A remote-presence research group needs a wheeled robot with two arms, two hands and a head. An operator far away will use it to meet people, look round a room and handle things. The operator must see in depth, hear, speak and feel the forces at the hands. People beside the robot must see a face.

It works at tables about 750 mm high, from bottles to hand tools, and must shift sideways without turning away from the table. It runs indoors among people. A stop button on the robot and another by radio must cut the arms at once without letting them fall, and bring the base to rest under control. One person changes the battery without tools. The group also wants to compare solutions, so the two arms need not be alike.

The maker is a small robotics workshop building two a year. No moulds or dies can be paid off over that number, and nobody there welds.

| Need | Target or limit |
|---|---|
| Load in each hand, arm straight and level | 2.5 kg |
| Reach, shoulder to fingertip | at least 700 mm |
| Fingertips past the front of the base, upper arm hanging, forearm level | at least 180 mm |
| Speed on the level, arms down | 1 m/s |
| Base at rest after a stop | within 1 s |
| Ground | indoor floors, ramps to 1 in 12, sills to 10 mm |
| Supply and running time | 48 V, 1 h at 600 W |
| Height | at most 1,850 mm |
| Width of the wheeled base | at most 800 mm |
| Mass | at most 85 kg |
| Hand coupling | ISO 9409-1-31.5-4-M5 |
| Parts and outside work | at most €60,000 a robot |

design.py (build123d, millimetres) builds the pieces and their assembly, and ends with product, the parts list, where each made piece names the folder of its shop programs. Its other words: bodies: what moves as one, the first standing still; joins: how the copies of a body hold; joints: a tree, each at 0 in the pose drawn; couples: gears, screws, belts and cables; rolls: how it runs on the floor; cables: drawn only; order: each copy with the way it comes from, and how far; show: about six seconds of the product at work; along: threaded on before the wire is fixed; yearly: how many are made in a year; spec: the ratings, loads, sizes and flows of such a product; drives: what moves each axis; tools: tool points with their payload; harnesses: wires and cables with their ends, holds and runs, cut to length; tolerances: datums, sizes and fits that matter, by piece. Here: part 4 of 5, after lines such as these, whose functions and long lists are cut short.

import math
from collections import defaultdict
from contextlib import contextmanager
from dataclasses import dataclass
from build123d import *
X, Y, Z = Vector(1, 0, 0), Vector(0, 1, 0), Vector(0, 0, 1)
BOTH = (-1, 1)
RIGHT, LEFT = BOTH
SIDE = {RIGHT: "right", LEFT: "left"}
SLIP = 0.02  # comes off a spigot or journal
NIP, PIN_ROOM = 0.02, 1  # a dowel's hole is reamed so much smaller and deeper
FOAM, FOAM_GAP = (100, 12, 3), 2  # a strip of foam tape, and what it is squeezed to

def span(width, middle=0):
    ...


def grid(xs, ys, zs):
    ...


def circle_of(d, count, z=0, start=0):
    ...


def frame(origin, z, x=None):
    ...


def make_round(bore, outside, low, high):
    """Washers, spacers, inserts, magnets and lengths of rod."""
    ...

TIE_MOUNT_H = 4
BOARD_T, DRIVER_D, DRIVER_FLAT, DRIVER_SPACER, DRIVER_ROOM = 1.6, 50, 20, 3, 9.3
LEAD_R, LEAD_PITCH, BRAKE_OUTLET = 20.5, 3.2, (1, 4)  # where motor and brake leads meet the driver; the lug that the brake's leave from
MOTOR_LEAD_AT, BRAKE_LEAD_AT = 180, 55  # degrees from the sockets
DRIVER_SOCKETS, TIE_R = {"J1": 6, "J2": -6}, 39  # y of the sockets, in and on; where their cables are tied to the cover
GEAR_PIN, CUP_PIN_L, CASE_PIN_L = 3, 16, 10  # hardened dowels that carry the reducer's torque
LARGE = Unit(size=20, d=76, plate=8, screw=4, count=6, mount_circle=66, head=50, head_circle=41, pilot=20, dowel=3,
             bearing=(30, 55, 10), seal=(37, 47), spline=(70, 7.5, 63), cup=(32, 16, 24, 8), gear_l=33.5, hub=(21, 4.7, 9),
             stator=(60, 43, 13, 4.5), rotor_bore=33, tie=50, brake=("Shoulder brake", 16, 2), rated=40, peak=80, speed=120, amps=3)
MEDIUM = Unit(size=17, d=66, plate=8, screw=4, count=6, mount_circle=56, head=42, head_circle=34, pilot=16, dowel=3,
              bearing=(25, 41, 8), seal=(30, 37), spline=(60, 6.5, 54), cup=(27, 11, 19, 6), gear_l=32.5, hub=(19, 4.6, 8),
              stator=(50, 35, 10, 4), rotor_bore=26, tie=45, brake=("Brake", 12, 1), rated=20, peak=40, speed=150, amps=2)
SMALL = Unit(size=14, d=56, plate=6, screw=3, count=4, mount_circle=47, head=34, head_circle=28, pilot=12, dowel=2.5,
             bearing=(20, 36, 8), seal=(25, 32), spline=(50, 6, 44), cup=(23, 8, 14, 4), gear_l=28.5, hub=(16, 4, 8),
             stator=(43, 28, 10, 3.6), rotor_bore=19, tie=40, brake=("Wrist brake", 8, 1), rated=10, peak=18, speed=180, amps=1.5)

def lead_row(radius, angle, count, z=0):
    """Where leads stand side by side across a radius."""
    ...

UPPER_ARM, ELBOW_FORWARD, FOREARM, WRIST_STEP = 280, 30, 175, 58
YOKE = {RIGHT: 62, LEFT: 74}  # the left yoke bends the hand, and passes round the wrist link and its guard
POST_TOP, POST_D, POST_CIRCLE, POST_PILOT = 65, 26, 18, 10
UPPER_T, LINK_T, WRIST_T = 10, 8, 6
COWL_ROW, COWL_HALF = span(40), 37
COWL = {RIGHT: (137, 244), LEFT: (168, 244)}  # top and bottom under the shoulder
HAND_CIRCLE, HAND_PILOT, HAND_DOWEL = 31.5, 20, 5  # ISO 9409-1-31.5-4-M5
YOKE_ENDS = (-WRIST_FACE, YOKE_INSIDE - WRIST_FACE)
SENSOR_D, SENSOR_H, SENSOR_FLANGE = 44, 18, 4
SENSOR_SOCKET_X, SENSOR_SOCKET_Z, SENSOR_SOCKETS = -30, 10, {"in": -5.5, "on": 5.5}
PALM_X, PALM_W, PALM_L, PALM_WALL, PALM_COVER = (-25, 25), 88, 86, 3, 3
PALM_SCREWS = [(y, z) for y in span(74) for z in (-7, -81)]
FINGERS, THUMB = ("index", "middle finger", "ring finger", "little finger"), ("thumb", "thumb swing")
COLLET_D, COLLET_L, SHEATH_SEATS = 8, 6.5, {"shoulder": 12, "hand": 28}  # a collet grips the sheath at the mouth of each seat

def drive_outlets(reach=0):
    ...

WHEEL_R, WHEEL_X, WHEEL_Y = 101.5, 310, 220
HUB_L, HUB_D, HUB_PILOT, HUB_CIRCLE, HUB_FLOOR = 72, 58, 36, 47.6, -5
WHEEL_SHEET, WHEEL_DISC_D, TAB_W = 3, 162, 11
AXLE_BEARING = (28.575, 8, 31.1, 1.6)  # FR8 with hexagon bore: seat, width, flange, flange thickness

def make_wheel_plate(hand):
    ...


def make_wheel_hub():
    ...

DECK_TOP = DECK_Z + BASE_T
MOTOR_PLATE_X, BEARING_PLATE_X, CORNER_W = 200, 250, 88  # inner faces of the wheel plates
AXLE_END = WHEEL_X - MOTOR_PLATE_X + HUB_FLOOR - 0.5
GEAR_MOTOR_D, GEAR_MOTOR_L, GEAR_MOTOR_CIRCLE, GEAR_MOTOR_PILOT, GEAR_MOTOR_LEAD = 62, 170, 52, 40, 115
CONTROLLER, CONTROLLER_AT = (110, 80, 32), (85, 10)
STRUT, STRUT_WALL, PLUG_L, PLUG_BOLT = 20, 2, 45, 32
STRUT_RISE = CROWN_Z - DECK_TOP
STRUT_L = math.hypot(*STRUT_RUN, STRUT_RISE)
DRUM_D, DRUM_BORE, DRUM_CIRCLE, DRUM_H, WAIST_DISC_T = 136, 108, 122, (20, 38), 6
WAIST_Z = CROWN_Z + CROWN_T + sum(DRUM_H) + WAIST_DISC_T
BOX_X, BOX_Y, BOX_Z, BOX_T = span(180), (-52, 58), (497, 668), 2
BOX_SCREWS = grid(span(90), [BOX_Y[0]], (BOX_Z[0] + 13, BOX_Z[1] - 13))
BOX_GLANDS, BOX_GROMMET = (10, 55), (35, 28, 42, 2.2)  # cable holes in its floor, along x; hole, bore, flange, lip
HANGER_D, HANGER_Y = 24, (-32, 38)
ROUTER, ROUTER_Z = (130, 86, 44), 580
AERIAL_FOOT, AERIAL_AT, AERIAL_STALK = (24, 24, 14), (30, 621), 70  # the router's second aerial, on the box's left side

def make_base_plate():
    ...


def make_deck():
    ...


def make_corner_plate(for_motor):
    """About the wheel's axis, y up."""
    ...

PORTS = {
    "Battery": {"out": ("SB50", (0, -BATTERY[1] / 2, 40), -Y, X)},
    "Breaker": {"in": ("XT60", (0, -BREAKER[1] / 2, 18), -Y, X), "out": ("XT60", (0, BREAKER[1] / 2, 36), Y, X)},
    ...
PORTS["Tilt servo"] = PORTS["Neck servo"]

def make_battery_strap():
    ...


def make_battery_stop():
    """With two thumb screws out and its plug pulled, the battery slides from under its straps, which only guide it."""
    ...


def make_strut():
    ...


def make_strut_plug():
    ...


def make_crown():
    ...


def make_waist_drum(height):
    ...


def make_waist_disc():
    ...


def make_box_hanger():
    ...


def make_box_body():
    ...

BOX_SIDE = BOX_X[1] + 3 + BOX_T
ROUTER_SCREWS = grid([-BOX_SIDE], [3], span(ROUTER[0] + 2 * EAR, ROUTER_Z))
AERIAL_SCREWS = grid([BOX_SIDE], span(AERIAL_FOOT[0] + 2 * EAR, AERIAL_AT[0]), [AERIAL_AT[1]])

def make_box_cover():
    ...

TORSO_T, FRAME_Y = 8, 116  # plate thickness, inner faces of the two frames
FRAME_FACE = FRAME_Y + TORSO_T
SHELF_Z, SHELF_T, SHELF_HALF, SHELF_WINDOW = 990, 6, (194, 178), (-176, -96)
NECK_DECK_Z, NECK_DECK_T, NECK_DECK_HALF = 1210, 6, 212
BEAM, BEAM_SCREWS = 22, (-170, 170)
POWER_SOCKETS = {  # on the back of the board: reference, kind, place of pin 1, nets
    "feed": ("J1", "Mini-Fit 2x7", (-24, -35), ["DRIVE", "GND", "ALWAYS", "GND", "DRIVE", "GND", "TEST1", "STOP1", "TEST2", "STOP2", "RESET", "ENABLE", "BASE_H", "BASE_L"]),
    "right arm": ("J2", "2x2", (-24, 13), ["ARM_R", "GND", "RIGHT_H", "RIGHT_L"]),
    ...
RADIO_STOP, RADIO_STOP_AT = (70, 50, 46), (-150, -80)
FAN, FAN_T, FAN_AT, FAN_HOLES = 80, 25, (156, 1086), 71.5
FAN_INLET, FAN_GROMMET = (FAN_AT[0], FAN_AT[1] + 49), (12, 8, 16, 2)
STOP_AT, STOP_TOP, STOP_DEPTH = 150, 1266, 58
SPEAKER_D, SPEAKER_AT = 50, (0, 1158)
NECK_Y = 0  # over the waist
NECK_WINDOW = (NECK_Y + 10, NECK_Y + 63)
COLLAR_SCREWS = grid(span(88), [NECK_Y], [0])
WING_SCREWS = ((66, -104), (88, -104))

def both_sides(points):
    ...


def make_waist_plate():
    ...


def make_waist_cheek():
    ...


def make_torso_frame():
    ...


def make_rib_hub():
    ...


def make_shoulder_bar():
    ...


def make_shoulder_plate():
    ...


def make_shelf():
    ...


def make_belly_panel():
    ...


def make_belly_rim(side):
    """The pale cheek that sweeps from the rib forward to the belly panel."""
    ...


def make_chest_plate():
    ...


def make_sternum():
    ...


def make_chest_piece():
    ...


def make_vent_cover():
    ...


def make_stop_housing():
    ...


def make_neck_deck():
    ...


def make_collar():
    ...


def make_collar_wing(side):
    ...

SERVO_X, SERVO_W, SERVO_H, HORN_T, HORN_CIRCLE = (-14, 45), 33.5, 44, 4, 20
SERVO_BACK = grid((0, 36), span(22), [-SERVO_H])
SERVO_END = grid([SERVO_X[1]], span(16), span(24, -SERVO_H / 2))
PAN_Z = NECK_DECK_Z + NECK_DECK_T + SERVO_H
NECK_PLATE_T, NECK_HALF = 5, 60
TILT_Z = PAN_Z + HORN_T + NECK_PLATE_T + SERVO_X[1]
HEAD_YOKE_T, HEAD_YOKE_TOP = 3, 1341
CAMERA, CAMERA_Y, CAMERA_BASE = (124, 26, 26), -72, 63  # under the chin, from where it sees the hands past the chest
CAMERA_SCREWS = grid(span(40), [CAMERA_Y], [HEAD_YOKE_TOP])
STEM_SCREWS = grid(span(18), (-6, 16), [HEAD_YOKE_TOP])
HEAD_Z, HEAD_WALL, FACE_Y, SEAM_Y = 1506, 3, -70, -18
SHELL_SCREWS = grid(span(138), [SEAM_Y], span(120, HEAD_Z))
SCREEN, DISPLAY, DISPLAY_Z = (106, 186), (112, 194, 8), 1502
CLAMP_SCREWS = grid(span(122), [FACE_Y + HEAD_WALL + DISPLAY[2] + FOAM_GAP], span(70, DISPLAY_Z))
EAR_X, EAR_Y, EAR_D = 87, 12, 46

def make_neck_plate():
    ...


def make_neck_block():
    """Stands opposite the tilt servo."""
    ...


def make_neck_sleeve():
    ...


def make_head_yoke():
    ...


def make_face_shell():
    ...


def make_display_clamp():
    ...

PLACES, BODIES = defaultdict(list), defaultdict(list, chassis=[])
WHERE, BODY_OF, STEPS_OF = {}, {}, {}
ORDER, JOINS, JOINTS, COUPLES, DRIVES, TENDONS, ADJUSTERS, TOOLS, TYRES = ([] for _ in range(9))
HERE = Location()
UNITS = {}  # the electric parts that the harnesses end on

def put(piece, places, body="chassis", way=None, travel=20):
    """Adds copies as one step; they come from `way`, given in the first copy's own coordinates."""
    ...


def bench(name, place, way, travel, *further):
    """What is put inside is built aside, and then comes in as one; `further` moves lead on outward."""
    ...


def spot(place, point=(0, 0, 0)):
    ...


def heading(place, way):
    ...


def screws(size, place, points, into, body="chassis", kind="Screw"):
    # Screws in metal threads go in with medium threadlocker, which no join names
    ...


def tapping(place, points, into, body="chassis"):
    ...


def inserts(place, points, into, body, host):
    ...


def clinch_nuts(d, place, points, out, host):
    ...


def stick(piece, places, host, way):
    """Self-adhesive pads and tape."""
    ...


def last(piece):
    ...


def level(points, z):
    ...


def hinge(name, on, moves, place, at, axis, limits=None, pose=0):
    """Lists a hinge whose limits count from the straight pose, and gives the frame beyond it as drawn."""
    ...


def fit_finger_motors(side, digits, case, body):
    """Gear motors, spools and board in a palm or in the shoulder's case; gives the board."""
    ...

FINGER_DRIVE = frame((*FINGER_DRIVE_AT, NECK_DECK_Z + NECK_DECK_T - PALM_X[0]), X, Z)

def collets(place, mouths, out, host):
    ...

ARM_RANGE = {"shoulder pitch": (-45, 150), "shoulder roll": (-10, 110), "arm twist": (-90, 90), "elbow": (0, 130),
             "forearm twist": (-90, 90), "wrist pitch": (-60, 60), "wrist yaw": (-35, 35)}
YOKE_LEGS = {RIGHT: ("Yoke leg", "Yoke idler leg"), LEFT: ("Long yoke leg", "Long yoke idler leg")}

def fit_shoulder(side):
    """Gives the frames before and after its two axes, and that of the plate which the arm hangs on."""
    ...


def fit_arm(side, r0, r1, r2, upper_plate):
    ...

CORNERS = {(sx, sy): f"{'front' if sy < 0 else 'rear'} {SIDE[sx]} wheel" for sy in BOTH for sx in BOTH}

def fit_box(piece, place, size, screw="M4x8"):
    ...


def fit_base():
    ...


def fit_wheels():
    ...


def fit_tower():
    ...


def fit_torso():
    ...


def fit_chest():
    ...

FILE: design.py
NECK = Pos(0, NECK_Y, 0)
SERVO_DRIVE = {"rated": 4, "peak": 8, "speed": 180}

def fit_neck_and_head():
    top, horn_screws = Pos(0, 0, NECK_DECK_Z + NECK_DECK_T), circle_of(HORN_CIRCLE, 4, 0, 45)
    pan, tilt, idler = NECK * frame((0, 0, PAN_Z), Z, Y), NECK * frame((NECK_HALF, 0, TILT_Z), X, -Z), NECK * frame((-NECK_HALF, 0, TILT_Z), -X, -Z)
    with bench("neck deck", HERE, Z, 80):
        put("Neck deck", Pos(0, 0, NECK_DECK_Z))
        DRIVES.append({"joint": "neck pan", "by": [put("Neck servo", pan, way=Z), put("Servo horn", pan, "neck")], **SERVO_DRIVE})
        screws("M3x12", pan, level(SERVO_BACK, -SERVO_H - NECK_DECK_T), Z)
        for piece in ("Collar", "Collar wing right", "Collar wing left"):
            put(piece, top, way=Z, travel=50)
        screws("2.9x13", top, level(COLLAR_SCREWS + both_sides(WING_SCREWS), -NECK_DECK_T), Z, kind="Tapping screw")
        fit_box("Radio stop", top * Pos(RADIO_STOP_AT), RADIO_STOP)
        with bench("finger drive", HERE, Z, 20):
            collets(FINGER_DRIVE, drive_outlets(SHEATH_SEATS["shoulder"]), -Z, put("Finger drive case", FINGER_DRIVE))
            UNITS["finger drive"] = fit_finger_motors(RIGHT, FINGERS, FINGER_DRIVE, "chassis")
            put("Finger drive lid", FINGER_DRIVE, way=X)
            tapping(FINGER_DRIVE, [(PALM_X[1] + PALM_COVER, y, z) for y, z in PALM_SCREWS], -X)
        screws("2.9x13", FINGER_DRIVE, [(PALM_X[0] - NECK_DECK_T, y, z) for y, z in PALM_SCREWS], X, kind="Tapping screw")
    screws("M4x16", top, grid(BEAM_SCREWS, span(FRAME_Y + FRAME_FACE), [0]), -Z)
    hinge("neck pan", "chassis", "neck", pan, (0, 0, 0), Z, (-80, 80))
    hinge("neck tilt", "neck", "head", tilt, (0, 0, 0), Z, (-35, 35))
    with bench("neck", HERE, Z, 20):
        put("Neck plate", NECK * Pos(0, 0, PAN_Z + HORN_T), "neck")
        DRIVES.append({"joint": "neck tilt", "by": [put("Tilt servo", tilt, "neck", -X), put("Tilt servo horn", tilt, "head")], **SERVO_DRIVE, "brake": True})
        put("Neck block", idler, "neck", -X)
        for at in (tilt, idler):
            screws("M3x10", at * Pos(NECK_PLATE_T, 0, 0), SERVO_END, -X, "neck")
    screws("M3x8", pan, level(horn_screws, HORN_T + NECK_PLATE_T), -Z, "neck")
    with bench("head", HERE, Z, 50):
        skull = put("Skull shell", NECK, "head")
        inserts(NECK, STEM_SCREWS, Z, "head", skull)
        for side in BOTH:
            at = NECK * frame((side * EAR_X, EAR_Y, HEAD_Z), X * side, Z)
            ear = put("Ear", at, "head", Z)
            tapping(at, grid(span(28), [0], [-HEAD_WALL]), Z, "head")
            JOINS.append([put("Microphone", at, "head", -Z), ear, "glue"])
        put("Head yoke", NECK, "head", -Z)
        put("Stereo camera", NECK * Pos(0, CAMERA_Y, HEAD_YOKE_TOP), "head", -Y)
        screws("M3x8", NECK * Pos(0, 0, -HEAD_YOKE_T), STEM_SCREWS + CAMERA_SCREWS, Z, "head")
    screws("M3x6", tilt, level(horn_screws, HORN_T + HEAD_YOKE_T), -Z, "head")
    put("Neck sleeve", idler, "neck", Z)
    screws("M5x20", idler, [(0, 0, HORN_T + HEAD_YOKE_T + 4.5)], -Z, "neck")


def close_up():
    """The face and the box's cover go on once the plugs inside are in."""
    with bench("face", HERE, -Y, 30):
        shell = put("Face shell", NECK, "head")
        inserts(NECK, SHELL_SCREWS, -Y, "head", shell)
        at = NECK * frame((0, FACE_Y + HEAD_WALL, DISPLAY_Z), -Y, X)
        put("Display", at, "head", -Z, 60)
        for name, y in zip(("lower clamp", "upper clamp"), span(70)):
            seat = at * Pos(0, y, -DISPLAY[2] - FOAM_GAP)
            with bench(name, seat, -Z, 50):
                stick("Foam strip", [seat], put("Display clamp", seat * Pos(0, 0, -2), "head"), Z)
        tapping(NECK * Pos(0, 2, 0), CLAMP_SCREWS, -Y, "head")
    screws("M3x12", NECK * Pos(0, 6, 0), SHELL_SCREWS, -Y, "head")
    with bench("box cover", HERE, -Z, 175):
        cover = put("Box cover", HERE)
        clinch_nuts(4, Pos(BOX_T, 0, 0), ROUTER_SCREWS, X, cover)
        clinch_nuts(4, Pos(-BOX_T, 0, 0), AERIAL_SCREWS, -X, cover)
        fit_box("Router", frame((-BOX_SIDE, 3, ROUTER_Z), -X, Z), ROUTER)
    screws("M3x6", Pos(0, -BOX_T, 0), BOX_SCREWS, Y)
    fit_box("Aerial", frame((BOX_SIDE, *AERIAL_AT), X, Y), AERIAL_FOOT)


fit_base()
fit_wheels()
fit_tower()
fit_torso()
SHOULDERS = {side: fit_shoulder(side) for side in BOTH}
fit_chest()
fit_neck_and_head()
STILL_OPEN = ORDER[-1]["put"][0]
close_up()
fit_arm(RIGHT, *SHOULDERS[RIGHT])
fit_arm(LEFT, *SHOULDERS[LEFT])
put("Sheath adjuster", ADJUSTERS, "right upper arm", -X)


# ---------------------------------------------------------------- wiring
# Battery 48 V (15 cells, 54.8 V full), 20 A: main switch and breaker, then the safety unit. Its two pulsed loops, TEST to STOP, each run through
# a contact of the radio stop and one of the stop button, and feed no load; the first also runs through the relay that watches the chopper.
# After a stop it starts again only on the reset button.
#   WHEELS 48 V, 15 A: two twin controllers, each with two motors, their Hall sensors, encoders and brakes ("... wheel" cables).
#     Stop category 1 (IEC 60204-1): RUN1 and RUN2 fall at once, the controllers brake, and the contactors drop 1 s later.
#     With both loads held out the robot tips at 10.7 degrees, or when its wheels hold back 148 N. Braking and reversing are limited by torque,
#     to the 2.5 N m a wheel that the holding brakes give too: 99 N, whatever the slope.
#     It is for indoor floors, ramps to 1 in 12 and sills to 10 mm. It drives 1 m/s with the arms hanging, 0.6 with bent elbows, 0.4 with a hand
#     over 500 mm ahead of the shoulders, and 0.2 where the camera's inertial sensor reads over 1 degree: a dead stop then doesn't throw it over.
#     Over 2 degrees it drives only with the arms hanging.
#   DRIVE 48 V, 10 A, cut at once: power board, fused for each arm, for the finger drive on the right shoulder and for the neck servos.
#     One four-wire bus (supply and CAN) runs from joint driver to joint driver; each driver has its motor's phases and its brake on soldered
#     leads, and its two encoders on the board. The bus goes on to the force sensor and the hand board (6 V, 5 A for the finger motors).
#     ENABLE (24 V) falls with the contactors: 50 ms later the power board's chopper empties the rail with one pulse, and under 36 V every driver
#     drops its brake, without software.
#   ALWAYS 48 V, 5 A: converter (19 V: computer, and through it display, microphones, camera, speaker, router) and the power board's
#     12 V, 1 A (fan, radio stop).

HARNESSES = []
FED_AT_J2 = ("right shoulder roll", "left shoulder pitch")  # so that their two cables don't cross
PLUG_OUT = 8  # a Micro-Fit plug beyond its socket
BUS = ["+48V", "GND", "CANH", "CANL"]
CAN_PAIR = [("AWG26 silicone yellow", 0.05), ("AWG26 silicone green", 0.05)]
CAN_CABLE = {"kind": "AWG26 silicone twisted pair", "d": 2.2}
STOP_WIRE = [("AWG24 silicone orange", 0.1)]


def supply_pair(size, amps):
    return [(f"{size} silicone {colour}", amps) for colour in ("red", "black")]


def port(copy, name):
    kind, at, out, row = PORTS[copy.split("-")[0]][name]
    return lead(copy, at, out, row, kind, keyed="labelled")


def lead(copy, at, out, row, by="lead", **more):
    place = WHERE[copy]
    return {"on": copy, "by": by, "at": spot(place, at), "out": heading(place, out), "row": heading(place, row), **more}


def tie(host, place, at, up, along, d=4.6, way=Z):
    """Sticks a mount on a face of the host as soon as that is put, and ties a bundle of diameter d to it."""
    seat = place * frame(at, up, along)
    mount, steps = put("Tie mount", seat, BODY_OF[host], way, 12), STEPS_OF[host]
    steps.insert(1 + next(k for k, step in enumerate(steps) if host in step.get("put", ())), ORDER.pop())
    JOINS.append([mount, host, "glue"])
    return {"tie": mount, "at": spot(seat, (0, 0, TIE_MOUNT_H + d / 2 + 0.2)), "along": heading(seat, X)}


def behind_chest(x, z, along):
    return tie("Chest plate-1", HERE, (x, -FRAME_FACE, z), Y, along)


def harness(name, way, nets=(), wires=(), cable=None, cores=(), cover=None, after=None):
    """One run. Its way lists the first end, then free lengths, points and ties in turn, then the last end. The cable's cores take the last pins."""
    first, *between, end = way
    holds, via = {}, ["a"]
    for item in between:
        if isinstance(item, dict):
            via.append(f"t{len(holds) + 1}")
            holds[via[-1]] = item
        else:
            via.append(item)
    entry = {"name": name, "ends": {"a": first, "b": end}, "holds": holds, "runs": [{"via": via + ["b"]} | ({"cover": cover} if cover else {})]}
    strands = [(net, str(pin), *wire) for pin, (net, wire) in enumerate(zip(nets, [*wires, *cores]), 1)]
    if wires:
        entry["wires"] = [[net, f"a.{pin}", f"b.{pin}", *wire] for net, pin, *wire in strands[:len(wires)]]
    if cable:
        entry["cables"] = [{"from": "a", "to": "b", **cable} | ({"cores": [[net, pin, pin, *wire] for net, pin, *wire in strands[len(wires):]]} if cores else {})]
    HARNESSES.append(entry | ({"after": after} if after else {}))
    return HARNESSES[-1]


def bus(name, way, amps, nets=BUS):
    harness(f"{name} bus", way, nets, supply_pair("AWG20", amps), CAN_CABLE, CAN_PAIR, "braid")


def power_socket(name):
    return {"board": "Power board-1", "ref": POWER_SOCKETS[name][0], "out": [0, 1, 0], "keyed": "labelled; the four like sockets all carry 48 V and CAN on the same pins, and every other has a housing of its own"}


def power_nets(name, far=None):
    near = POWER_SOCKETS[name][3]
    return [a if a == b else f"{a}>{b}" for a, b in zip(near, far or near)]


def leaving(joint, onward=True):
    """A joint driver's socket, and the tie on the cover's tongue in front of it."""
    unit, ref = UNITS[joint], list(DRIVER_SOCKETS)[onward != (joint in FED_AT_J2)]
    at, out = unit["at"], heading(unit["at"], X)
    return [{"board": unit["board"], "ref": ref, "out": out, "keyed": "in and on are alike"}, TIE_R - DRIVER_FLAT - PLUG_OUT,
            {"tie": unit["tongues"], "at": spot(at, (TIE_R, DRIVER_SOCKETS[ref], unit["unit"].z_board + 5.7)), "along": out}]


def entering(joint):
    return leaving(joint, onward=False)[::-1]


def sensor_socket(name, socket):
    return lead(UNITS[f"{name} force sensor"], (SENSOR_SOCKET_X, SENSOR_SOCKETS[socket], SENSOR_SOCKET_Z), -X, Y, "Micro-Fit 2x2", keyed="in and on are alike")


def wire_joint_unit(joint):
    unit = UNITS[joint]
    u, board = unit["unit"], unit["board"]
    pads = lambda ref: {"board": board, "ref": ref, "out": heading(unit["at"], -Z)}
    winding = lead_row(u.motor_lead(), MOTOR_LEAD_AT, 1, u.z_stack_end + u.stator[3] - 0.6)[0]
    harness(f"{joint} phases", [lead(unit["stator"], winding, Z, -Y, pitch=LEAD_PITCH), math.ceil(u.z_board - winding[2]), pads("J3")], "UVW",
            [(f"AWG22 PTFE {colour}", u.amps) for colour in ("red", "yellow", "blue")], after=board)
    coil = lead_row(LEAD_R, BRAKE_LEAD_AT, 1, BRAKE_OUTLET[1])[0]
    harness(f"{joint} brake", [lead(unit["brake"], coil, Z, Y.rotate(Axis.Z, BRAKE_LEAD_AT), pitch=LEAD_PITCH), u.brake[1] + DRIVER_SPACER - coil[2], pads("J4")],
            ["+48V", "BRAKE"], [("AWG26 PTFE white", 0.1)] * 2, after=board)


def wire_arm(side):
    name, copy = SIDE[side], BOTH.index(side) + 1
    r0, r1, r2, r3, r4, r5, r6, r7 = UNITS[f"{name} arm"]
    pitch, roll, twist, elbow, forearm, wrist, yaw = joints = [f"{name} {joint}" for joint in ARM_RANGE]
    for joint in joints:
        wire_joint_unit(joint)
    feed = [180] if side == RIGHT else [110, (-95, -92, 1108), behind_chest(-45, 1108, X), 135, behind_chest(80, 1108, X), 185]
    bus(pitch, [power_socket(f"{name} arm"), *feed, (side * 142, -65, 1140), (side * 142, -35, 1178), *entering(pitch)], 3, power_nets(f"{name} arm", BUS))
    bus(roll, [*leaving(pitch), 145, (side * 180, 35, 1178), tie(f"Shoulder plate-{copy}", r0, (-side * 64, 70, 49), Z, X * side),
               252, spot(r0, (-side * 30, 122, 55)), spot(r0, (0, 144, 58)), spot(r0, (side * 10, 80, 70)), *entering(roll)], 3)
    cowl = tie(f"Upper arm cowl {name}-1", r3, (0, COWL_HALF, -COWL[side][0] - 32), Y, -Z)
    over = [spot(r1, (0, 85, 62)), spot(r1, (0, 102, 0))]
    if side == RIGHT:
        post = {"tie": "Arm post-1", "at": spot(r2, (0, POST_D / 2 + 2.7, -80)), "along": heading(r2, -Z)}
        bus(twist, [*leaving(roll), 255, *over, spot(r2, (0, 45, -58)), post, 125, spot(r2, (0, 55, -118)), cowl, 95, spot(r3, (0, 62, -220)), *entering(twist)], 2.5)
        bus(elbow, [*leaving(twist), 120, spot(r3, (32, 58, -258)), *entering(elbow)], 2)
    else:
        bus(twist, [*leaving(roll), 220, *over, spot(r2, (0, 80, -50)), *entering(twist)], 2.5)
        bus(elbow, [*leaving(twist), 190, spot(r2, (0, 72, -110)), cowl, 115, spot(r3, (30, 45, -258)), *entering(elbow)], 2)
    length, bulge = (280, 150) if side == LEFT else (190, 92)
    bus(forearm, [*leaving(elbow), length, spot(r4, (80, 60, 0)), spot(r4, (bulge, 15, 0)), spot(r4, (80, 0, -43)), *entering(forearm)], 1.5)
    loop = [195, spot(r4, (70, 28, -70)), spot(r4, (55, 55, -110))] if side == LEFT else [195, spot(r4, (70, -40, -55)), spot(r4, (58, -68, -100))]
    bus(wrist, [*leaving(forearm), *loop, *entering(wrist)], 1.5)
    bus(yaw, [*leaving(wrist), 180, spot(r5, (55, 70, 25)), spot(r5, (72, 65, -35)), *entering(yaw)], 1)
    leg, inside = last(YOKE_LEGS[side][1]), YOKE_ENDS[1]
    if side == RIGHT:
        way = [145, spot(r6, (62, 65, -80)), spot(r7, (35, 82, -112)), tie(leg, r7, (20, inside + WRIST_T / 2, 5 - WRIST_STEP - YOKE[side]), X, -Y),
               140, spot(r7, (34, -20, -126)), spot(r7, (20, -50, -132))]
    else:  # behind the trunnion, near the axis and out of the yoke's sweep
        way = [160, spot(r6, (62, 76, -58)), spot(r6, (32, 98, -48)), spot(r7, (2, 80, -76)), tie(leg, r7, (0, inside + WRIST_T, 15 - WRIST_STEP - YOKE[side]), Y, -Z),
               140, spot(r7, (22, 62, -160)), spot(r7, (58, 30, -150))]
    bus(f"{name} force sensor", [*leaving(yaw), *way, sensor_socket(name, "in")], 0.7)
    bus(f"{name} hand", [sensor_socket(name, "on"), 60, spot(WHERE[f"Palm {name}-1"], (-58, 3, -6)), {"board": UNITS[f"{name} hand"], "ref": "J1"}], 0.7)


def wire_base():
    def on_strut(number, z, way, d):
        length = (z - DECK_TOP) / STRUT_RISE * STRUT_L
        return tie(f"Strut-{number}", WHERE[f"Strut-{number}"], (-STRUT / 2, 0, length), -X, way, d)

    on_deck = lambda x, y, along, d: tie("Deck-1", HERE, (x, y, DECK_TOP), Z, along, d)
    main = supply_pair("AWG12", 20)
    harness("battery", [port("Battery-1", "out"), 300, (0, -200, 92), (-20, -238, 125), (0, -205, 180), port("Breaker-1", "in")], ["BATTERY", "GND"], main)
    harness("main feed", [port("Breaker-1", "out"), 366, (70, 25, 212), (160, 162, 210), on_strut(8, 270, Z, 17), 116, on_strut(8, 380, Z, 17), 272, (75, 45, 450),
                          (BOX_GLANDS[1], 4, BOX_Z[0]), port("Safety unit-1", "in")], ["MAIN", "GND"], main, cover="conduit 13", after=STILL_OPEN)
    nets, wires = ["WHEELS", "GND", "WHEELS", "GND", "RUN1", "RUN2", "BASE_H", "BASE_L"], 2 * supply_pair("AWG16", 7) + 2 * STOP_WIRE
    harness("wheel supply", [port("Safety unit-1", "wheels"), 326, (BOX_GLANDS[0], 4, BOX_Z[0]), (-45, 35, 458), (-135, 113, 438), on_strut(3, 380, -Z, 8), 116,
                             on_strut(3, 270, -Z, 8), 206, (-180, 157, 195), (-128, 100, 182), port("Wheel controller-1", "in")],
            nets, wires, CAN_CABLE, CAN_PAIR, "braid", STILL_OPEN)
    harness("wheel link", [port("Wheel controller-1", "on"), 115, on_deck(0, 146, X, 8), 115, port("Wheel controller-2", "in")], nets, wires, CAN_CABLE, CAN_PAIR, "braid")
    for (sx, sy), wheel in CORNERS.items():
        harness(wheel, [lead(UNITS[wheel], (0, 36, -GEAR_MOTOR_LEAD), Y, X), 95, on_deck(sx * CONTROLLER_AT[0], sy * 142, Y * -sy, 6.5), 95 - 10 * sy,
                        port(f"Wheel controller-{BOTH.index(sx) + 1}", wheel.split()[0])],
                cable={"kind": "ready-made motor cable with sensor and brake cores", "d": 6.5, "amps": 6})
    hanger = {"tie": "Box hanger-1", "at": [0, HANGER_Y[0] + HANGER_D / 2 + 4.7, 725], "along": [0, 0, 1]}
    in_shelf = lambda y, d: tie("Shelf-1", HERE, (SHELF_WINDOW[0], y, SHELF_Z + SHELF_T), X, Z, d, way=X)
    harness("torso feed", [port("Safety unit-1", "torso"), 110, (-6, 3, BOX_Z[1]), hanger, 350, (-20, 0, 850), in_shelf(-60, 8), 100,
                           power_socket("feed") | {"fitted_in_place": True}],
            power_nets("feed"), 3 * supply_pair("AWG18", 4) + 6 * STOP_WIRE, CAN_CABLE, CAN_PAIR, "braid", STILL_OPEN)
    harness("network", [port("Router-1", "lan"), 178, (-135, 35, 760), tie("Waist plate-1", HERE, (-136, 40, WAIST_Z + TORSO_T / 2), X, Z, way=X), 162, in_shelf(40, 5), 105,
                        port("Computer-1", "lan")], cable={"kind": "Cat6 patch cable", "d": 5, "amps": 0.3})
    z = AERIAL_AT[1]
    behind_box = lambda x: tie("Box body-1", HERE, (x, BOX_Y[1], z), Y, -X, 2.8)
    harness("aerial", [lead("Aerial-1", (AERIAL_FOOT[0] / 2, 0, 11), X, Y), 97, (90, 76, z), behind_box(40), 82, behind_box(-40), 105, (-98, 86, z), port("Router-1", "aerial")],
            cable={"kind": "RG174 coax", "d": 2.8, "amps": 0.1})


def wire_torso_and_head():
    under_deck = lambda x, y, along: tie("Neck deck-1", HERE, (x, y, NECK_DECK_Z), -Z, along)
    harness("converter", [power_socket("converter"), 140, (-135, -85, 1082), behind_chest(-84, 1122, Z), 75, (-98, -118, 1162), port("Converter-1", "in")],
            power_nets("converter"), supply_pair("AWG20", 3))
    harness("computer supply", [port("Converter-1", "out"), 85, (-100, -125, 1180), behind_chest(-72, 1155, -Z), 150, (-102, -65, 1065), port("Computer-1", "power")],
            2 * ["+19V", "GND"], 2 * supply_pair("AWG20", 3.2), cover="braid")
    harness("computer buses", [power_socket("computer"), 145, (-135, -60, 1055), (-110, -22, 1041), port("Computer-1", "can")], power_nets("computer"), 4 * CAN_PAIR, cover="twisted")
    harness("radio stop", [power_socket("radio stop"), 150, (-182, -90, 1125), under_deck(-185, -55, Y), 85, (-170, -22, 1220), port("Radio stop-1", "out")],
            power_nets("radio stop"), supply_pair("AWG24", 0.1) + 4 * STOP_WIRE, cover="braid")
    bus("finger drive", [power_socket("finger drive"), 125, (-128, -92, 1150), under_deck(-126, -58, Y), 135, (-126, 25, 1192), {"board": UNITS["finger drive"], "ref": "J1"}],
        0.5, power_nets("finger drive", BUS))
    nets = power_nets("stop button")
    station = harness("stop button", [lead("Stop button-1", (0, 0, -42), -Z, X, "screw", pitch=4), 135, (STOP_AT, -145, 1175), (125, -112, 1172), behind_chest(88, 1176, -X),
                                      135, behind_chest(-44, 1176, -X), 150, (-78, -92, 1125), (-100, -92, 1076), power_socket("stop button")], nets, 4 * STOP_WIRE)
    station["ends"]["c"] = lead("Reset button-1", (0, 0, -18), -Z, X, "solder", pitch=5)
    station["runs"].append(["c", 135, (163, -145, 1185), (145, -120, 1168), (125, -112, 1172), "t1"])
    station["wires"] += [[net, f"c.{pin}", f"b.{pin + 4}", *STOP_WIRE[0]] for pin, net in enumerate(nets[4:], 1)]
    harness("fan", [lead("Fan-1", (0, FAN / 2, 10), Y, X), 85, (FAN_INLET[0], -122, FAN_INLET[1]), behind_chest(92, 1156, -X), 135, behind_chest(-38, 1142, -X), 140,
                    (-70, -102, 1080), power_socket("fan")], power_nets("fan"), supply_pair("AWG24", 0.17))
    harness("speaker", [lead("Speaker-1", (0, -SPEAKER_D / 2, 10), -Y, X), 120, (0, -124, 1108), (0, -75, 1092), port("Computer-1", "speaker")], ["SOUND+", "SOUND-"],
            supply_pair("AWG26", 1), cover="twisted")
    nets, wires = power_nets("neck"), supply_pair("AWG22", 1)
    harness("neck pan", [power_socket("neck"), 150, (-100, -85, 1130), under_deck(-62, -50, Y), 110, (-45, NECK_Y + 17, 1203), port("Neck servo-1", "in")],
            nets, wires, CAN_CABLE, CAN_PAIR, "braid")
    harness("neck tilt", [port("Neck servo-1", "on"), 198, (55, NECK_Y + 55, 1238), (35, NECK_Y + 85, 1265), port("Tilt servo-1", "in")], nets, wires, CAN_CABLE, CAN_PAIR, "braid")
    usb = {"kind": "USB robot cable", "d": 3.6, "amps": 1}
    ends = {"display": (LEFT, [tie("Skull shell-1", NECK, (0, 26, 1352), Y, Z, usb["d"]), 175, (0, NECK_Y + 44, 1385), (0, NECK_Y + 35, 1440), port("Display-1", "usb")]),
            "camera": (RIGHT, [tie("Head yoke-1", NECK, (-48, 19, HEAD_YOKE_TOP), Z, -Y, usb["d"]), 58, port("Stereo camera-1", "usb")])}
    for name, (side, end) in ends.items():
        deck = tie("Neck deck-1", HERE, (side * 34, NECK_WINDOW[1], NECK_DECK_Z + NECK_DECK_T / 2), -Y, Z, usb["d"], way=X)
        harness(name, [port("Computer-1", name), 134, deck, 220, (side * 30, NECK_Y + 105, 1290), *end], cable=usb, after=STILL_OPEN)
    for copy, side in enumerate(BOTH, 1):
        harness(f"{SIDE[side]} microphone", [lead(f"Microphone-{copy}", (0, 0, 1.5), -Z, X), 170, (side * 45, NECK_Y + 30, HEAD_Z), port("Display-1", SIDE[side])],
                ["MIC", "GND"], supply_pair("AWG28", 0.01), cover="twisted", after=STILL_OPEN)


wire_base()
wire_arm(RIGHT)
wire_arm(LEFT)
wire_torso_and_head()

# ---------------------------------------------------------------- pieces

AL6061, AL7075, AL5052, NYLON = "aluminium 6061-T6", "aluminium 7075-T6", "aluminium 5052-H32", "PA12"
BRIGHT, GREY, DARK, BLACK = "aluminium", "#6a6a74 anodised aluminium", "#34353d anodised aluminium", "#1c1d21 anodised aluminium"
WHITE_NYLON, PALE_NYLON, GREY_NYLON = "#f1eef2 plastic", "#c2c0c8 plastic", "#8b8b95 plastic"
SLATE_NYLON, DARK_NYLON, BLACK_NYLON = "#63656f plastic", "#3d3f47 plastic", "#17181b plastic"
PITCH = {1.6: 0.35, 2.5: 0.45, 3: 0.5, 4: 0.7, 5: 0.8, 6: 1}


def made(folder, material, finish):
    return {"folder": folder, "material": material, "finish": finish}


def bought(name, material, finish, grams, threads=None):
    return {"bought": name, "material": material, "finish": finish, "grams": grams} | ({"threads": threads} if threads else {})


def taps(d, points, way, depth):
    return [{"male": False, "d": d, "pitch": PITCH[d], "from": list(p), "to": list(Vector(p) + way * depth)} for p in points]


PIECES = {
    "Base plate": made("base_plate", AL6061, BRIGHT),
    "Deck": made("deck", AL6061, BRIGHT),
    "Motor plate": made("motor_plate", AL6061, BRIGHT),
    "Bearing plate": made("bearing_plate", AL6061, BRIGHT),
    "Battery strap": made("battery_strap", AL5052, BRIGHT),
    "Battery stop": made("battery_stop", AL5052, BRIGHT),
    "Wheel plate left": made("wheel_plate_left", AL5052, BRIGHT),
    "Wheel plate right": made("wheel_plate_right", AL5052, BRIGHT),
    "Wheel hub": made("wheel_hub", AL6061, BRIGHT),
    "Wheel spacer": made("wheel_spacer", AL6061, BRIGHT),
    "Strut": made("strut", AL6061, BRIGHT),
    "Strut plug": made("strut_plug", AL6061, BRIGHT),
    "Crown": made("crown", AL6061, BRIGHT),
    "Lower waist drum": made("lower_waist_drum", AL6061, BLACK),
    "Upper waist drum": made("upper_waist_drum", AL6061, BLACK),
    "Waist disc": made("waist_disc", AL6061, BRIGHT),
    "Box hanger": made("box_hanger", AL6061, GREY),
    "Box body": made("box_body", AL5052, BLACK),
    "Box cover": made("box_cover", AL5052, BLACK),
    "Waist plate": made("waist_plate", AL6061, BRIGHT),
    "Waist cheek": made("waist_cheek", AL6061, BRIGHT),
    "Torso frame": made("torso_frame", AL6061, GREY),
    "Shoulder bar": made("shoulder_bar", AL6061, BRIGHT),
    "Shelf": made("shelf", AL6061, BRIGHT),
    "Chest plate": made("chest_plate", AL6061, BLACK),
    "Neck deck": made("neck_deck", AL6061, BLACK),
    "Neck plate": made("neck_plate", AL6061, BLACK),
    "Display clamp": made("display_clamp", AL6061, BRIGHT),
    "Rib hub": made("rib_hub", AL6061, BRIGHT),
    "Shoulder plate": made("shoulder_plate", AL7075, BLACK),
    "Belly panel": made("belly_panel", AL5052, DARK),
    "Belly rim left": made("belly_rim_left", NYLON, PALE_NYLON),
    "Collar wing left": made("collar_wing_left", NYLON, GREY_NYLON),
    "Belly rim right": made("belly_rim_right", NYLON, PALE_NYLON),
    "Collar wing right": made("collar_wing_right", NYLON, GREY_NYLON),
    "Sternum": made("sternum", NYLON, BLACK_NYLON),
    "Chest piece": made("chest_piece", NYLON, WHITE_NYLON),
    "Vent cover": made("vent_cover", NYLON, DARK_NYLON),
    "Stop housing": made("stop_housing", NYLON, DARK_NYLON),
    "Collar": made("collar", NYLON, BLACK_NYLON),
    "Neck block": made("neck_block", AL6061, BLACK),
    "Neck sleeve": made("neck_sleeve", "phosphor bronze", "bronze"),
    "Head yoke": made("head_yoke", AL5052, BLACK),
    "Face shell": made("face_shell", NYLON, BLACK_NYLON),
    "Skull shell": made("skull_shell", NYLON, GREY_NYLON),
    "Ear": made("ear", NYLON, BLACK_NYLON),
    "Output flange 20": made("output_flange_20", AL7075, BRIGHT),
    "Nose 20": made("nose_20", AL7075, BLACK),
    "Clamp disc 20": made("clamp_disc_20", "stainless steel 303", "nickel"),
    "Gear sleeve 20": made("gear_sleeve_20", AL6061, BLACK),
    "Motor housing 20": made("motor_housing_20", AL6061, BLACK),
    "Rotor shaft 20": made("rotor_shaft_20", AL7075, BRIGHT),
    "End shield 20": made("end_shield_20", AL6061, BLACK),
    "Encoder rod 20": made("encoder_rod_20", "stainless steel 303", "steel"),
    "Joint cover 20": made("joint_cover_20", NYLON, BLACK_NYLON),
    "Output flange 17": made("output_flange_17", AL7075, BRIGHT),
    "Nose 17": made("nose_17", AL7075, BLACK),
    "Clamp disc 17": made("clamp_disc_17", "stainless steel 303", "nickel"),
    "Gear sleeve 17": made("gear_sleeve_17", AL6061, BLACK),
    "Motor housing 17": made("motor_housing_17", AL6061, BLACK),
    "Rotor shaft 17": made("rotor_shaft_17", AL7075, BRIGHT),
    "End shield 17": made("end_shield_17", AL6061, BLACK),
    "Encoder rod 17": made("encoder_rod_17", "stainless steel 303", "steel"),
    "Joint cover 17": made("joint_cover_17", NYLON, BLACK_NYLON),
    "Output flange 14": made("output_flange_14", AL7075, BRIGHT),
    "Nose 14": made("nose_14", AL7075, BLACK),
    "Clamp disc 14": made("clamp_disc_14", "stainless steel 303", "nickel"),
    "Gear sleeve 14": made("gear_sleeve_14", AL6061, BLACK),
    "Motor housing 14": made("motor_housing_14", AL6061, BLACK),
    "Rotor shaft 14": made("rotor_shaft_14", AL7075, BRIGHT),
    "End shield 14": made("end_shield_14", AL6061, BLACK),
    "Encoder rod 14": made("encoder_rod_14", "stainless steel 303", "steel"),
    "Joint cover 14": made("joint_cover_14", NYLON, BLACK_NYLON),
    "Wrist cover right": made("wrist_cover_right", NYLON, "#1d47c4 plastic"),
    "Wrist cover left": made("wrist_cover_left", NYLON, BLACK_NYLON),
    "Trunnion cover": made("trunnion_cover", AL7075, BLACK),
    "Tie saddle": made("tie_saddle", NYLON, BLACK_NYLON),
    "Joint driver": made("joint_driver", "FR4", "green"),
    "Power board": made("power_board", "FR4", "#27484a solder mask"),
    "Shoulder flange plate": made("shoulder_flange_plate", AL7075, BLACK),
    "Roll mount": made("roll_mount", AL7075, BLACK),
    "Upper arm plate left": made("upper_arm_plate_left", AL6061, DARK),
    "Elbow mount left": made("elbow_mount_left", AL6061, BLACK),
    "Upper arm cowl left": made("upper_arm_cowl_left", NYLON, BLACK_NYLON),
    "Palm left": made("palm_left", NYLON, DARK_NYLON),
    "Palm plate left": made("palm_plate_left", NYLON, DARK_NYLON),
    "Hand back left": made("hand_back_left", NYLON, DARK_NYLON),
    "Hand board left": made("hand_board_left", "FR4", "green"),
    "Upper arm plate right": made("upper_arm_plate_right", AL6061, BLACK),
    "Elbow mount right": made("elbow_mount_right", AL6061, GREY),
    "Upper arm cowl right": made("upper_arm_cowl_right", NYLON, BLACK_NYLON),
    "Palm right": made("palm_right", NYLON, GREY_NYLON),
    "Palm plate right": made("palm_plate_right", NYLON, GREY_NYLON),
    "Hand back right": made("hand_back_right", NYLON, PALE_NYLON),
    "Hand board right": made("hand_board_right", "FR4", "green"),
    "Post plate": made("post_plate", AL6061, BLACK),
    "Arm post": made("arm_post", AL7075, GREY),
    "Twist mount right": made("twist_mount_right", AL6061, GREY),
    "Twist mount left": made("twist_mount_left", AL6061, BLACK),
    "Twist flange plate": made("twist_flange_plate", AL6061, BLACK),
    "Forearm plate": made("forearm_plate", AL6061, BLACK),
    "Forearm twist mount": made("forearm_twist_mount", AL6061, BLACK),
    "Forearm cowl": made("forearm_cowl", NYLON, BLACK_NYLON),
    "Wrist flange plate": made("wrist_flange_plate", AL6061, BLACK),
    "Wrist pitch mount": made("wrist_pitch_mount", AL6061, BLACK),
    "Wrist link": made("wrist_link", AL6061, BLACK),
    "Wrist yaw mount right": made("wrist_yaw_mount_right", AL6061, BLACK),
    "Wrist yaw mount left": made("wrist_yaw_mount_left", AL6061, BLACK),
    "Yoke leg": made("yoke_leg", AL6061, DARK),
    "Yoke idler leg": made("yoke_idler_leg", AL6061, BLACK),
    "Hand flange": made("hand_flange", AL6061, BLACK),
    "Wrist cap": made("wrist_cap", NYLON, BLACK_NYLON),
    "Wrist guard": made("wrist_guard", NYLON, BLACK_NYLON),
    "Guard foot": made("guard_foot", NYLON, GREY_NYLON),
    "Guard head": made("guard_head", NYLON, GREY_NYLON),
    "Guard rod": made("guard_rod", AL7075, BLACK),
    "Proximal segment": made("proximal_segment", NYLON, SLATE_NYLON),
    "Middle segment": made("middle_segment", NYLON, SLATE_NYLON),
    "Fingertip": made("fingertip", NYLON, SLATE_NYLON),
    "Thumb tip": made("thumb_tip", NYLON, SLATE_NYLON),
    "Thumb base": made("thumb_base", NYLON, SLATE_NYLON),
    "Finger drive case": made("finger_drive_case", NYLON, BLACK_NYLON),
    "Finger drive lid": made("finger_drive_lid", NYLON, DARK_NYLON),
    "Spool": made("spool", AL7075, BRIGHT),
    "Knuckle pin": made("knuckle_pin", "stainless steel 303", "steel"),
    "Sheath stay": made("sheath_stay", NYLON, BLACK_NYLON),
    "Strut brace": made("strut_brace", NYLON, GREY_NYLON),
    "Waist post": made("waist_post", AL6061, BRIGHT),
    "Corner cover": made("corner_cover", AL5052, DARK),
    "Tendon pin": made("tendon_pin", "stainless steel 303", "steel"),
    "Stay rod": made("stay_rod", AL7075, BLACK),
    "Stay eye": made("stay_eye", NYLON, BLACK_NYLON),
    "Long yoke leg": made("long_yoke_leg", AL6061, DARK),
    "Long yoke idler leg": made("long_yoke_idler_leg", AL6061, BLACK),
    "Shoulder eave": made("shoulder_eave", AL5052, BRIGHT),
    "Shelf cleat": made("shelf_cleat", NYLON, PALE_NYLON),
    "Skid": made("skid", AL5052, DARK),
    "Circular spline 20": bought("strain wave reducer size 20 with a rigid hub, drilled to order, 100 to 1, 40 N m", "cast iron", "grey steel", 130),
    "Flexspline 20": bought("strain wave reducer size 20 with a rigid hub, drilled to order, 100 to 1, 40 N m", "alloy steel", "bright steel", 56),
    "Wave generator 20": bought("strain wave reducer size 20 with a rigid hub, drilled to order, 100 to 1, 40 N m", "bearing steel", "bright steel", 84,
                                taps(3, [(LARGE.hub[2] / 2, 0, LARGE.z_set)], X, (LARGE.hub[0] - LARGE.hub[2]) / 2)),
    "Output bearing 20 outer": bought("crossed roller bearing 30 x 55 x 10", "bearing steel", "bright steel", 62),
    "Output bearing 20 inner": bought("crossed roller bearing 30 x 55 x 10", "bearing steel", "bright steel", 58),
    "Stator 20": bought("frameless torque motor 60 x 13, 48 V, 0.62 N m, 1.6 N m peak", "laminated steel and copper", "copper", 140),
    "Rotor 20": bought("frameless torque motor 60 x 13, 48 V, 0.62 N m, 1.6 N m peak", "steel ring with magnets", "nickel", 58),
    "Lip seal 20": bought("shaft seal 37 x 47 x 4", "rubber NBR", "black rubber", 3),
    "Circular spline 17": bought("strain wave reducer size 17 with a rigid hub, drilled to order, 100 to 1, 24 N m", "cast iron", "grey steel", 66),
    "Flexspline 17": bought("strain wave reducer size 17 with a rigid hub, drilled to order, 100 to 1, 24 N m", "alloy steel", "bright steel", 32),
    "Wave generator 17": bought("strain wave reducer size 17 with a rigid hub, drilled to order, 100 to 1, 24 N m", "bearing steel", "bright steel", 52,
                                taps(3, [(MEDIUM.hub[2] / 2, 0, MEDIUM.z_set)], X, (MEDIUM.hub[0] - MEDIUM.hub[2]) / 2)),
    "Output bearing 17 outer": bought("crossed roller bearing 25 x 41 x 8", "bearing steel", "bright steel", 28),
    "Output bearing 17 inner": bought("crossed roller bearing 25 x 41 x 8", "bearing steel", "bright steel", 22),
    "Stator 17": bought("frameless torque motor 50 x 10, 48 V, 0.3 N m, 0.85 N m peak", "laminated steel and copper", "copper", 98),
    "Rotor 17": bought("frameless torque motor 50 x 10, 48 V, 0.3 N m, 0.85 N m peak", "steel ring with magnets", "nickel", 38),
    "Lip seal 17": bought("shaft seal 30 x 37 x 4", "rubber NBR", "black rubber", 3),
    "Circular spline 14": bought("strain wave reducer size 14, high-torque series, with a rigid hub, drilled to order, 100 to 1, 10 N m", "cast iron", "grey steel", 42),
    "Flexspline 14": bought("strain wave reducer size 14, high-torque series, with a rigid hub, drilled to order, 100 to 1, 10 N m", "alloy steel", "bright steel", 18),
    "Wave generator 14": bought("strain wave reducer size 14, high-torque series, with a rigid hub, drilled to order, 100 to 1, 10 N m", "bearing steel", "bright steel", 30,
                                taps(3, [(SMALL.hub[2] / 2, 0, SMALL.z_set)], X, (SMALL.hub[0] - SMALL.hub[2]) / 2)),
    "Output bearing 14 outer": bought("crossed roller bearing 20 x 36 x 8", "bearing steel", "bright steel", 23),
    "Output bearing 14 inner": bought("crossed roller bearing 20 x 36 x 8", "bearing steel", "bright steel", 17),
    "Stator 14": bought("frameless torque motor 43 x 10, 48 V, 0.16 N m, 0.48 N m peak", "laminated steel and copper", "copper", 73),
    "Rotor 14": bought("frameless torque motor 43 x 10, 48 V, 0.16 N m, 0.48 N m peak", "steel ring with magnets", "nickel", 25),
    "Lip seal 14": bought("shaft seal 25 x 32 x 4", "rubber NBR", "black rubber", 3),
    "Rotor bearing outer": {"bought": "BEARING 6800"},
    "Rotor bearing inner": {"bought": "BEARING 6800"},
    "Shoulder brake body": bought("spring-applied twin-disc brake 0.8 N m, 48 V 5 W, 39 x 16, counterbored", "steel", "blackened steel", 98),
    "Shoulder brake disc": bought("spring-applied twin-disc brake 0.8 N m, 48 V 5 W, 39 x 16, counterbored", "steel", "steel", 19),
    "Brake body": bought("spring-applied brake 0.45 N m, 48 V 5 W, 39 x 12, counterbored", "steel", "blackened steel", 75),
    "Brake disc": bought("spring-applied brake 0.45 N m, 48 V 5 W, 39 x 12, counterbored", "steel", "steel", 10),
    "Wrist brake body": bought("spring-applied brake 0.15 N m, 48 V 3 W, 39 x 8, counterbored", "steel", "blackened steel", 48),
    "Wrist brake disc": bought("spring-applied brake 0.15 N m, 48 V 3 W, 39 x 8, counterbored", "steel", "steel", 10),
    "Rod bearing outer": {"bought": "BEARING 683"},
    "Rod bearing inner": {"bought": "BEARING 683"},
    "Motor encoder magnet": bought("encoder ring magnet 15 x 10 x 3, eight poles round its rim", "neodymium", "nickel", 2.2),
    "Output encoder magnet": bought("diametric encoder ring magnet 6 x 3 x 3", "neodymium", "nickel", 0.5),
    "Driver spacer": bought("spacer sleeve 2.7 x 5 x 3", "PA6", "white plastic", 0.05),
    "Board spacer": bought("spacer sleeve 3.2 x 6 x 6", "PA6", "white plastic", 0.2),
    "Trunnion bearing outer": {"bought": "BEARING 6801"},
    "Trunnion bearing inner": {"bought": "BEARING 6801"},
    "Sheath collet": bought("press-in Bowden coupling for a 4 mm sheath, 8 x 6.5", "brass", "brass", 1.2),
    "Sheath adjuster": bought("in-line barrel adjuster for a 4 mm Bowden sheath", "aluminium", BRIGHT, 4),
    "Push-on washer": bought("push-on retaining washer for a 3 mm shaft", "spring steel", "steel", 0.2),

    "Finger motor": bought("gear motor 12 mm, 6 V, 380 to 1, 84 rpm, 0.13 N m, 0.25 N m peak, encoder", "steel", "steel", 11, taps(1.6, grid(span(9), [0], [0]), -Z, 2.2)),
    "Finger motor shaft": bought("gear motor 12 mm, 6 V, 380 to 1, 84 rpm, 0.13 N m, 0.25 N m peak, encoder", "steel", "bright steel", 1),
    "Force sensor": bought("six-axis force sensor 200 N, 10 N m, 48 V, CAN, tapped M4", "aluminium", GREY, 95, taps(4, circle_of(HAND_CIRCLE, 4, SENSOR_H, 45), -Z, 10)),
    "Wheel motor": bought("brushless planetary gear motor 48 V 250 W, 32 to 1, 95 rpm, 20 N m, 30 N m peak, encoder, holding brake of 2.5 N m at the shaft", "steel", "black paint", 2150,
                          taps(5, circle_of(GEAR_MOTOR_CIRCLE, 4, 0, 45), -Z, 10)),
    "Wheel motor shaft": bought("brushless planetary gear motor 48 V 250 W, 32 to 1, 95 rpm, 20 N m, 30 N m peak, encoder, holding brake of 2.5 N m at the shaft", "steel", "steel", 165,
                                taps(6, [(0, 0, AXLE_END)], -Z, 18)),
    "Axle bearing outer": bought("flanged ball bearing FR8, 12.7 hexagon bore", "bearing steel", "bright steel", 13),
    "Axle bearing inner": bought("flanged ball bearing FR8, 12.7 hexagon bore", "bearing steel", "bright steel", 13),
    "Roller": bought("mecanum roller 28 x 78, bushed core on a sleeve", "rubber", "#55565c rubber", 36),
    "Roller sleeve": bought("mecanum roller 28 x 78, bushed core on a sleeve", "brass", "brass", 12),
    "Axle washer": bought("large washer ISO 7093 M6", "steel", "zinc steel", 3),
    "Battery": bought("LiFePO4 battery 48 V 15 Ah with 30 A fuse, protection board, thermistor, handle and charging socket", "ABS", "black plastic", 8000),
    "Breaker": bought("main switch with 20 A circuit breaker, 80 V DC", "PA6", "#b0342c plastic", 160),
    "Wheel controller": bought("twin brushless motor controller 48 V 2 x 10 A, CAN, two-channel ramp-stop input, torque limits, brake outputs and chopper", "aluminium", DARK, 380),
    "Safety unit": bought("two-channel safety relay with monitored reset, instant and 1 s delayed contactors, precharge and branch fuses of 15, 10 and 5 A, 48 V 20 A",
                          "PA6", "grey plastic", 850),
    "Router": bought("wireless router, power over Ethernet, 8 W", "ABS", "black plastic", 380),
    "Aerial": bought("dipole aerial on a flanged stalk, with coax lead and SMA plug", "ABS", "#63656f plastic", 35),
    "Computer": bought("computer with graphics processor, four CAN ports and a PoE port, 19 V 120 W", "aluminium", BLACK, 2400),
    "Converter": bought("DC converter 48 V to 19 V, 150 W", "aluminium", BRIGHT, 110),
    "Radio stop": bought("radio stop receiver 12 V 1 W, two force-guided contacts 6 A", "ABS", "black plastic", 130),
    "Fan": bought("fan 80 x 25, 12 V 2 W", "PBT", "black plastic", 80),
    "Speaker": bought("boxed speaker 50 mm, 4 ohm 5 W", "ABS", "black plastic", 60),
    "Stop button": bought("emergency stop button 22 mm, two break contacts, 6 A", "PA6", "#6b1a17 plastic", 70,
                          [{"male": True, "d": 22, "pitch": 1.5, "from": [0, 0, 0], "to": [0, 0, -14]}]),
    "Stop button nut": bought("panel nut M22 x 1.5", "PA6", "black plastic", 3, [{"male": False, "d": 22, "pitch": 1.5, "from": [0, 0, 0], "to": [0, 0, 6]}]),
    "Neck servo": bought("bus servo actuator 48 V, brushless, spur gears 200 to 1, 30 rpm, 4 N m, 8 N m peak, CAN", "aluminium", BLACK, 160, taps(3, SERVO_BACK, Z, 8) + taps(3, SERVO_END, -X, 7)),
    "Servo horn": bought("bus servo actuator 48 V, brushless, spur gears 200 to 1, 30 rpm, 4 N m, 8 N m peak, CAN", "steel", "steel", 15, taps(3, circle_of(HORN_CIRCLE, 4, HORN_T, 45), -Z, 3.7)),
    "Tilt servo": bought("bus servo actuator 48 V, brushless, spur gears 200 to 1, 30 rpm, 4 N m, 8 N m peak, CAN, holding brake", "aluminium", BLACK, 185,
                         taps(3, SERVO_BACK, Z, 8) + taps(3, SERVO_END, -X, 7)),
    "Tilt servo horn": bought("bus servo actuator 48 V, brushless, spur gears 200 to 1, 30 rpm, 4 N m, 8 N m peak, CAN, holding brake", "steel", "steel", 15,
                              taps(3, circle_of(HORN_CIRCLE, 4, HORN_T, 45), -Z, 3.7)),
    "Reset button": bought("flush vandal-proof switch M12, momentary, 2 A", "brass", "nickel", 5, [{"male": True, "d": 12, "pitch": 0.75, "from": [0, 0, 0], "to": [0, 0, -12]}]),
    "Reset button nut": bought("panel nut M12 x 0.75", "brass", "nickel", 1.4, [{"male": False, "d": 12, "pitch": 0.75, "from": [0, 0, 0], "to": [0, 0, 3]}]),
    "Stereo camera": bought("stereo camera, 63 mm base, with inertial sensor, USB", "aluminium", BLACK, 65, taps(3, grid(span(40), [0], [0]), Z, 7)),
    "Display": bought("8.4 inch display with LED backlight, USB-C, two microphone inputs", "glass", "#ffffff plastic", 260),
    "Microphone": bought("electret microphone 9.7 x 4.5", "aluminium", "aluminium", 1),
    "Lock nut M4": {"bought": "ISO10511 M4"},
    "Set screw M3x4": {"bought": "ISO4026 M3x4"},
    "Set screw M2.5x4": {"bought": "ISO4026 M2.5x4"},
    "Thumb screw M5x10": bought("knurled thumb screw M5 x 10, with collar, head 20 x 11.5", "steel", "zinc steel", 15,
                                [{"male": True, "d": 5, "pitch": 0.8, "from": [0, 0, 0], "to": [0, 0, -10]}]),
    "Insert M3": {"bought": "INSERT M3x6"},
    "Finger pin": bought("knurled hinge pin 3 x 18", "stainless steel 303", "steel", 1),
    "Thumb pin": bought("knurled hinge pin 3 x 28", "stainless steel 303", "steel", 1.5),
    "Grip pad": {"bought": "FOOT 8x1.5"},
    "Clinch nut M3": {"bought": "CLINCH M3"},
    "Clinch nut M4": {"bought": "CLINCH M4"},
    "Clinch nut M5": {"bought": "CLINCH M5"},
    "Glide strip": bought("self-adhesive nylon wear strip 19 x 0.5, 400 long", "PA6", "white plastic", 4.3),
    "Foam strip": bought("self-adhesive foam tape 12 x 3, 100 long", "foam", "black foam", 0.6),
    "Box grommet": bought("rubber grommet for a 35 mm hole, 35 x 28, 2 mm panel", "rubber", "black rubber", 5.3) | {"flexible": True},
    "Fan grommet": bought("rubber grommet for a 12 mm hole, 12 x 8, 3 mm panel", "rubber", "black rubber", 1) | {"flexible": True},
    "Tie mount": bought("cable tie mount 11 x 8, for bonding with epoxy", "PA6", "black plastic", 0.3),
    "Countersunk screw M6x16": {"bought": "ISO10642 M6x16"},
    "Dowel 2.5x10": {"bought": "ISO2338 2.5x10"},
    "Dowel 3x10": {"bought": "ISO2338 3x10"},
    "Dowel 5x10": {"bought": "ISO2338 5x10"},
    "Hardened dowel 3x10": bought("hardened dowel pin 3 m6 x 10, steel, ISO 8734", "steel", "bright steel", 0.55),
    "Hardened dowel 3x12": bought("hardened dowel pin 3 m6 x 12, steel, ISO 8734", "steel", "bright steel", 0.65),
    "Hardened dowel 3x16": bought("hardened dowel pin 3 m6 x 16, steel, ISO 8734", "steel", "bright steel", 0.9),
    "Hardened dowel 4x16": bought("hardened dowel pin 4 m6 x 16, steel, ISO 8734", "steel", "bright steel", 1.6),
    "Screw M1.6x3": {"bought": "ISO4762 M1.6x3"},
    "Screw M2.5x8": {"bought": "ISO4762 M2.5x8"},
    "Screw M2.5x10": {"bought": "ISO4762 M2.5x10"},
    "Screw M2.5x12": {"bought": "ISO4762 M2.5x12"},
    "Screw M2.5x16": {"bought": "ISO4762 M2.5x16"},
    "Screw M2.5x20": {"bought": "ISO4762 M2.5x20"},
    "Screw M2.5x25": {"bought": "ISO4762 M2.5x25"},
    "Screw M2.5x30": {"bought": "ISO4762 M2.5x30"},
    "Screw M3x5": {"bought": "ISO4762 M3x5"},
    "Screw M3x6": {"bought": "ISO4762 M3x6"},
    "Screw M3x8": {"bought": "ISO4762 M3x8"},
    "Screw M3x10": {"bought": "ISO4762 M3x10"},
    "Screw M3x12": {"bought": "ISO4762 M3x12"},
    "Screw M3x16": {"bought": "ISO4762 M3x16"},
    "Screw M3x40": {"bought": "ISO4762 M3x40"},
    "Screw M3x45": {"bought": "ISO4762 M3x45"},
    "Screw M3x50": {"bought": "ISO4762 M3x50"},
    "Screw M4x8": {"bought": "ISO4762 M4x8"},
    "Screw M4x10": {"bought": "ISO4762 M4x10"},
    "Screw M4x12": {"bought": "ISO4762 M4x12"},
    "Screw M4x16": {"bought": "ISO4762 M4x16"},
    "Screw M4x30": {"bought": "ISO4762 M4x30"},
    "Screw M4x90": {"bought": "ISO4762 M4x90"},
    "Screw M5x8": {"bought": "ISO4762 M5x8"},
    "Screw M5x16": {"bought": "ISO4762 M5x16"},
    "Screw M5x20": {"bought": "ISO4762 M5x20"},
    "Screw M6x12": {"bought": "ISO4762 M6x12"},
    "Screw M6x16": {"bought": "ISO4762 M6x16"},
    "Screw M6x20": {"bought": "ISO4762 M6x20"},
    "Screw M6x80": {"bought": "ISO4762 M6x80"},
    "Tapping screw 2.9x9.5": {"bought": "TAPPING 2.9x9.5"},
    "Tapping screw 2.9x13": {"bought": "TAPPING 2.9x13"},
    "Tapping screw 2.9x16": {"bought": "TAPPING 2.9x16"},
}


# A dowel beside a register goes in only if its hole lies true to that register, which is probed before the hole is drilled and reamed
TRUE_POSITION = 0.025
FLANGE_PLATES = {20: ("Shoulder flange plate", "Upper arm plate right", "Upper arm plate left"), 17: ("Twist flange plate", "Forearm plate", "Arm post"),
                 14: ("Wrist flange plate", "Wrist link", "Yoke leg", "Long yoke leg")}


def true_to(*rounds):
    """Each round face is its diameter and points on its axes."""
    return {"features": [{"at": list(p), "d": d, "position": TRUE_POSITION} for d, points in rounds for p in points]}


def unit_tolerances(u):
    register = lambda d, z: (d, [(0, 0, z)])
    return {f"Nose {u.size}": true_to(register(u.bearing[1], u.z_disc), (GEAR_PIN - NIP, u.case_pins(u.z_disc))),
            f"Gear sleeve {u.size}": true_to(register(u.bearing[1] - SLIP, u.z_disc + 1), (GEAR_PIN + SLIP, u.case_pins(u.z_cup)),
                                             register(u.spline[0] - SLIP, u.z_spline - 1), (GEAR_PIN - NIP, u.case_pins(u.z_spline - 1))),
            f"Output flange {u.size}": true_to(register(u.pilot - SLIP, -1), (u.dowel - NIP, u.dowels(2))),
            **dict.fromkeys(FLANGE_PLATES[u.size], true_to(register(u.pilot, 2), (u.dowel, u.dowels(2))))}


# Pieces that share two dowels are screwed together, drilled and reamed through the first into the second, and marked as a pair
REAMED_TOGETHER = [*([f"Clamp disc {u.size}", f"Output flange {u.size}"] for u in (LARGE, MEDIUM, SMALL)),
                   ["Roll mount", "Shoulder flange plate"], ["Upper arm plate right", "Post plate"], ["Post plate", "Arm post"],
                   ["Upper arm plate left", "Twist mount left"], ["Elbow mount right", "Twist mount right"], ["Elbow mount left", "Twist flange plate"],
                   ["Forearm plate", "Forearm twist mount"], ["Wrist pitch mount", "Wrist flange plate"],
                   *(["Wrist link", f"Wrist yaw mount {SIDE[side]}"] for side in BOTH), *([leg, "Hand flange"] for side in BOTH for leg in YOKE_LEGS[side])]
TOLERANCES = {**unit_tolerances(LARGE), **unit_tolerances(MEDIUM), **unit_tolerances(SMALL), "together": REAMED_TOGETHER}


def copies(piece, shape):
    return [place * shape for place in PLACES[piece]]


if __name__ == "__main__":
    assembly = Compound(children=[
        *copies("Base plate", make_base_plate()),  # Base plate
        *copies("Deck", make_deck()),  # Deck
        *copies("Motor plate", make_corner_plate(True)),  # Motor plate
        *copies("Bearing plate", make_corner_plate(False)),  # Bearing plate
        *copies("Battery strap", make_battery_strap()),  # Battery strap
        *copies("Battery stop", make_battery_stop()),  # Battery stop
        *copies("Wheel plate left", make_wheel_plate(LEFT)),  # Wheel plate left
        *copies("Wheel plate right", make_wheel_plate(RIGHT)),  # Wheel plate right
        *copies("Wheel hub", make_wheel_hub()),  # Wheel hub
        *copies("Wheel spacer", make_round(15, 20, BEARING_PLATE_X + LINK_T + AXLE_BEARING[3], WHEEL_X - HUB_L / 2 - WHEEL_SHEET)),  # Wheel spacer
        *copies("Strut", make_strut()),  # Strut
        *copies("Strut plug", make_strut_plug()),  # Strut plug
        *copies("Crown", make_crown()),  # Crown
        *copies("Lower waist drum", make_waist_drum(DRUM_H[0])),  # Lower waist drum
        *copies("Upper waist drum", make_waist_drum(DRUM_H[1])),  # Upper waist drum
        *copies("Waist disc", make_waist_disc()),  # Waist disc
        *copies("Box hanger", make_box_hanger()),  # Box hanger
        *copies("Box body", make_box_body()),  # Box body
        *copies("Box cover", make_box_cover()),  # Box cover
        *copies("Waist plate", make_waist_plate()),  # Waist plate
        *copies("Waist cheek", make_waist_cheek()),  # Waist cheek
        *copies("Torso frame", make_torso_frame()),  # Torso frame
        *copies("Shoulder bar", make_shoulder_bar()),  # Shoulder bar
        *copies("Shelf", make_shelf()),  # Shelf
        *copies("Chest plate", make_chest_plate()),  # Chest plate
        *copies("Neck deck", make_neck_deck()),  # Neck deck
        *copies("Neck plate", make_neck_plate()),  # Neck plate
        *copies("Display clamp", make_display_clamp()),  # Display clamp
        *copies("Rib hub", make_rib_hub()),  # Rib hub
        *copies("Shoulder plate", make_shoulder_plate()),  # Shoulder plate
        *copies("Belly panel", make_belly_panel()),  # Belly panel
        *copies("Belly rim left", make_belly_rim(LEFT)),  # Belly rim left
        *copies("Collar wing left", make_collar_wing(LEFT)),  # Collar wing left
        *copies("Belly rim right", make_belly_rim(RIGHT)),  # Belly rim right
        *copies("Collar wing right", make_collar_wing(RIGHT)),  # Collar wing right
        *copies("Sternum", make_sternum()),  # Sternum
        *copies("Chest piece", make_chest_piece()),  # Chest piece
        *copies("Vent cover", make_vent_cover()),  # Vent cover
        *copies("Stop housing", make_stop_housing()),  # Stop housing
        *copies("Collar", make_collar()),  # Collar
        *copies("Neck block", make_neck_block()),  # Neck block
        *copies("Neck sleeve", make_neck_sleeve()),  # Neck sleeve
        *copies("Head yoke", make_head_yoke()),  # Head yoke
        *copies("Face shell", make_face_shell()),  # Face shell
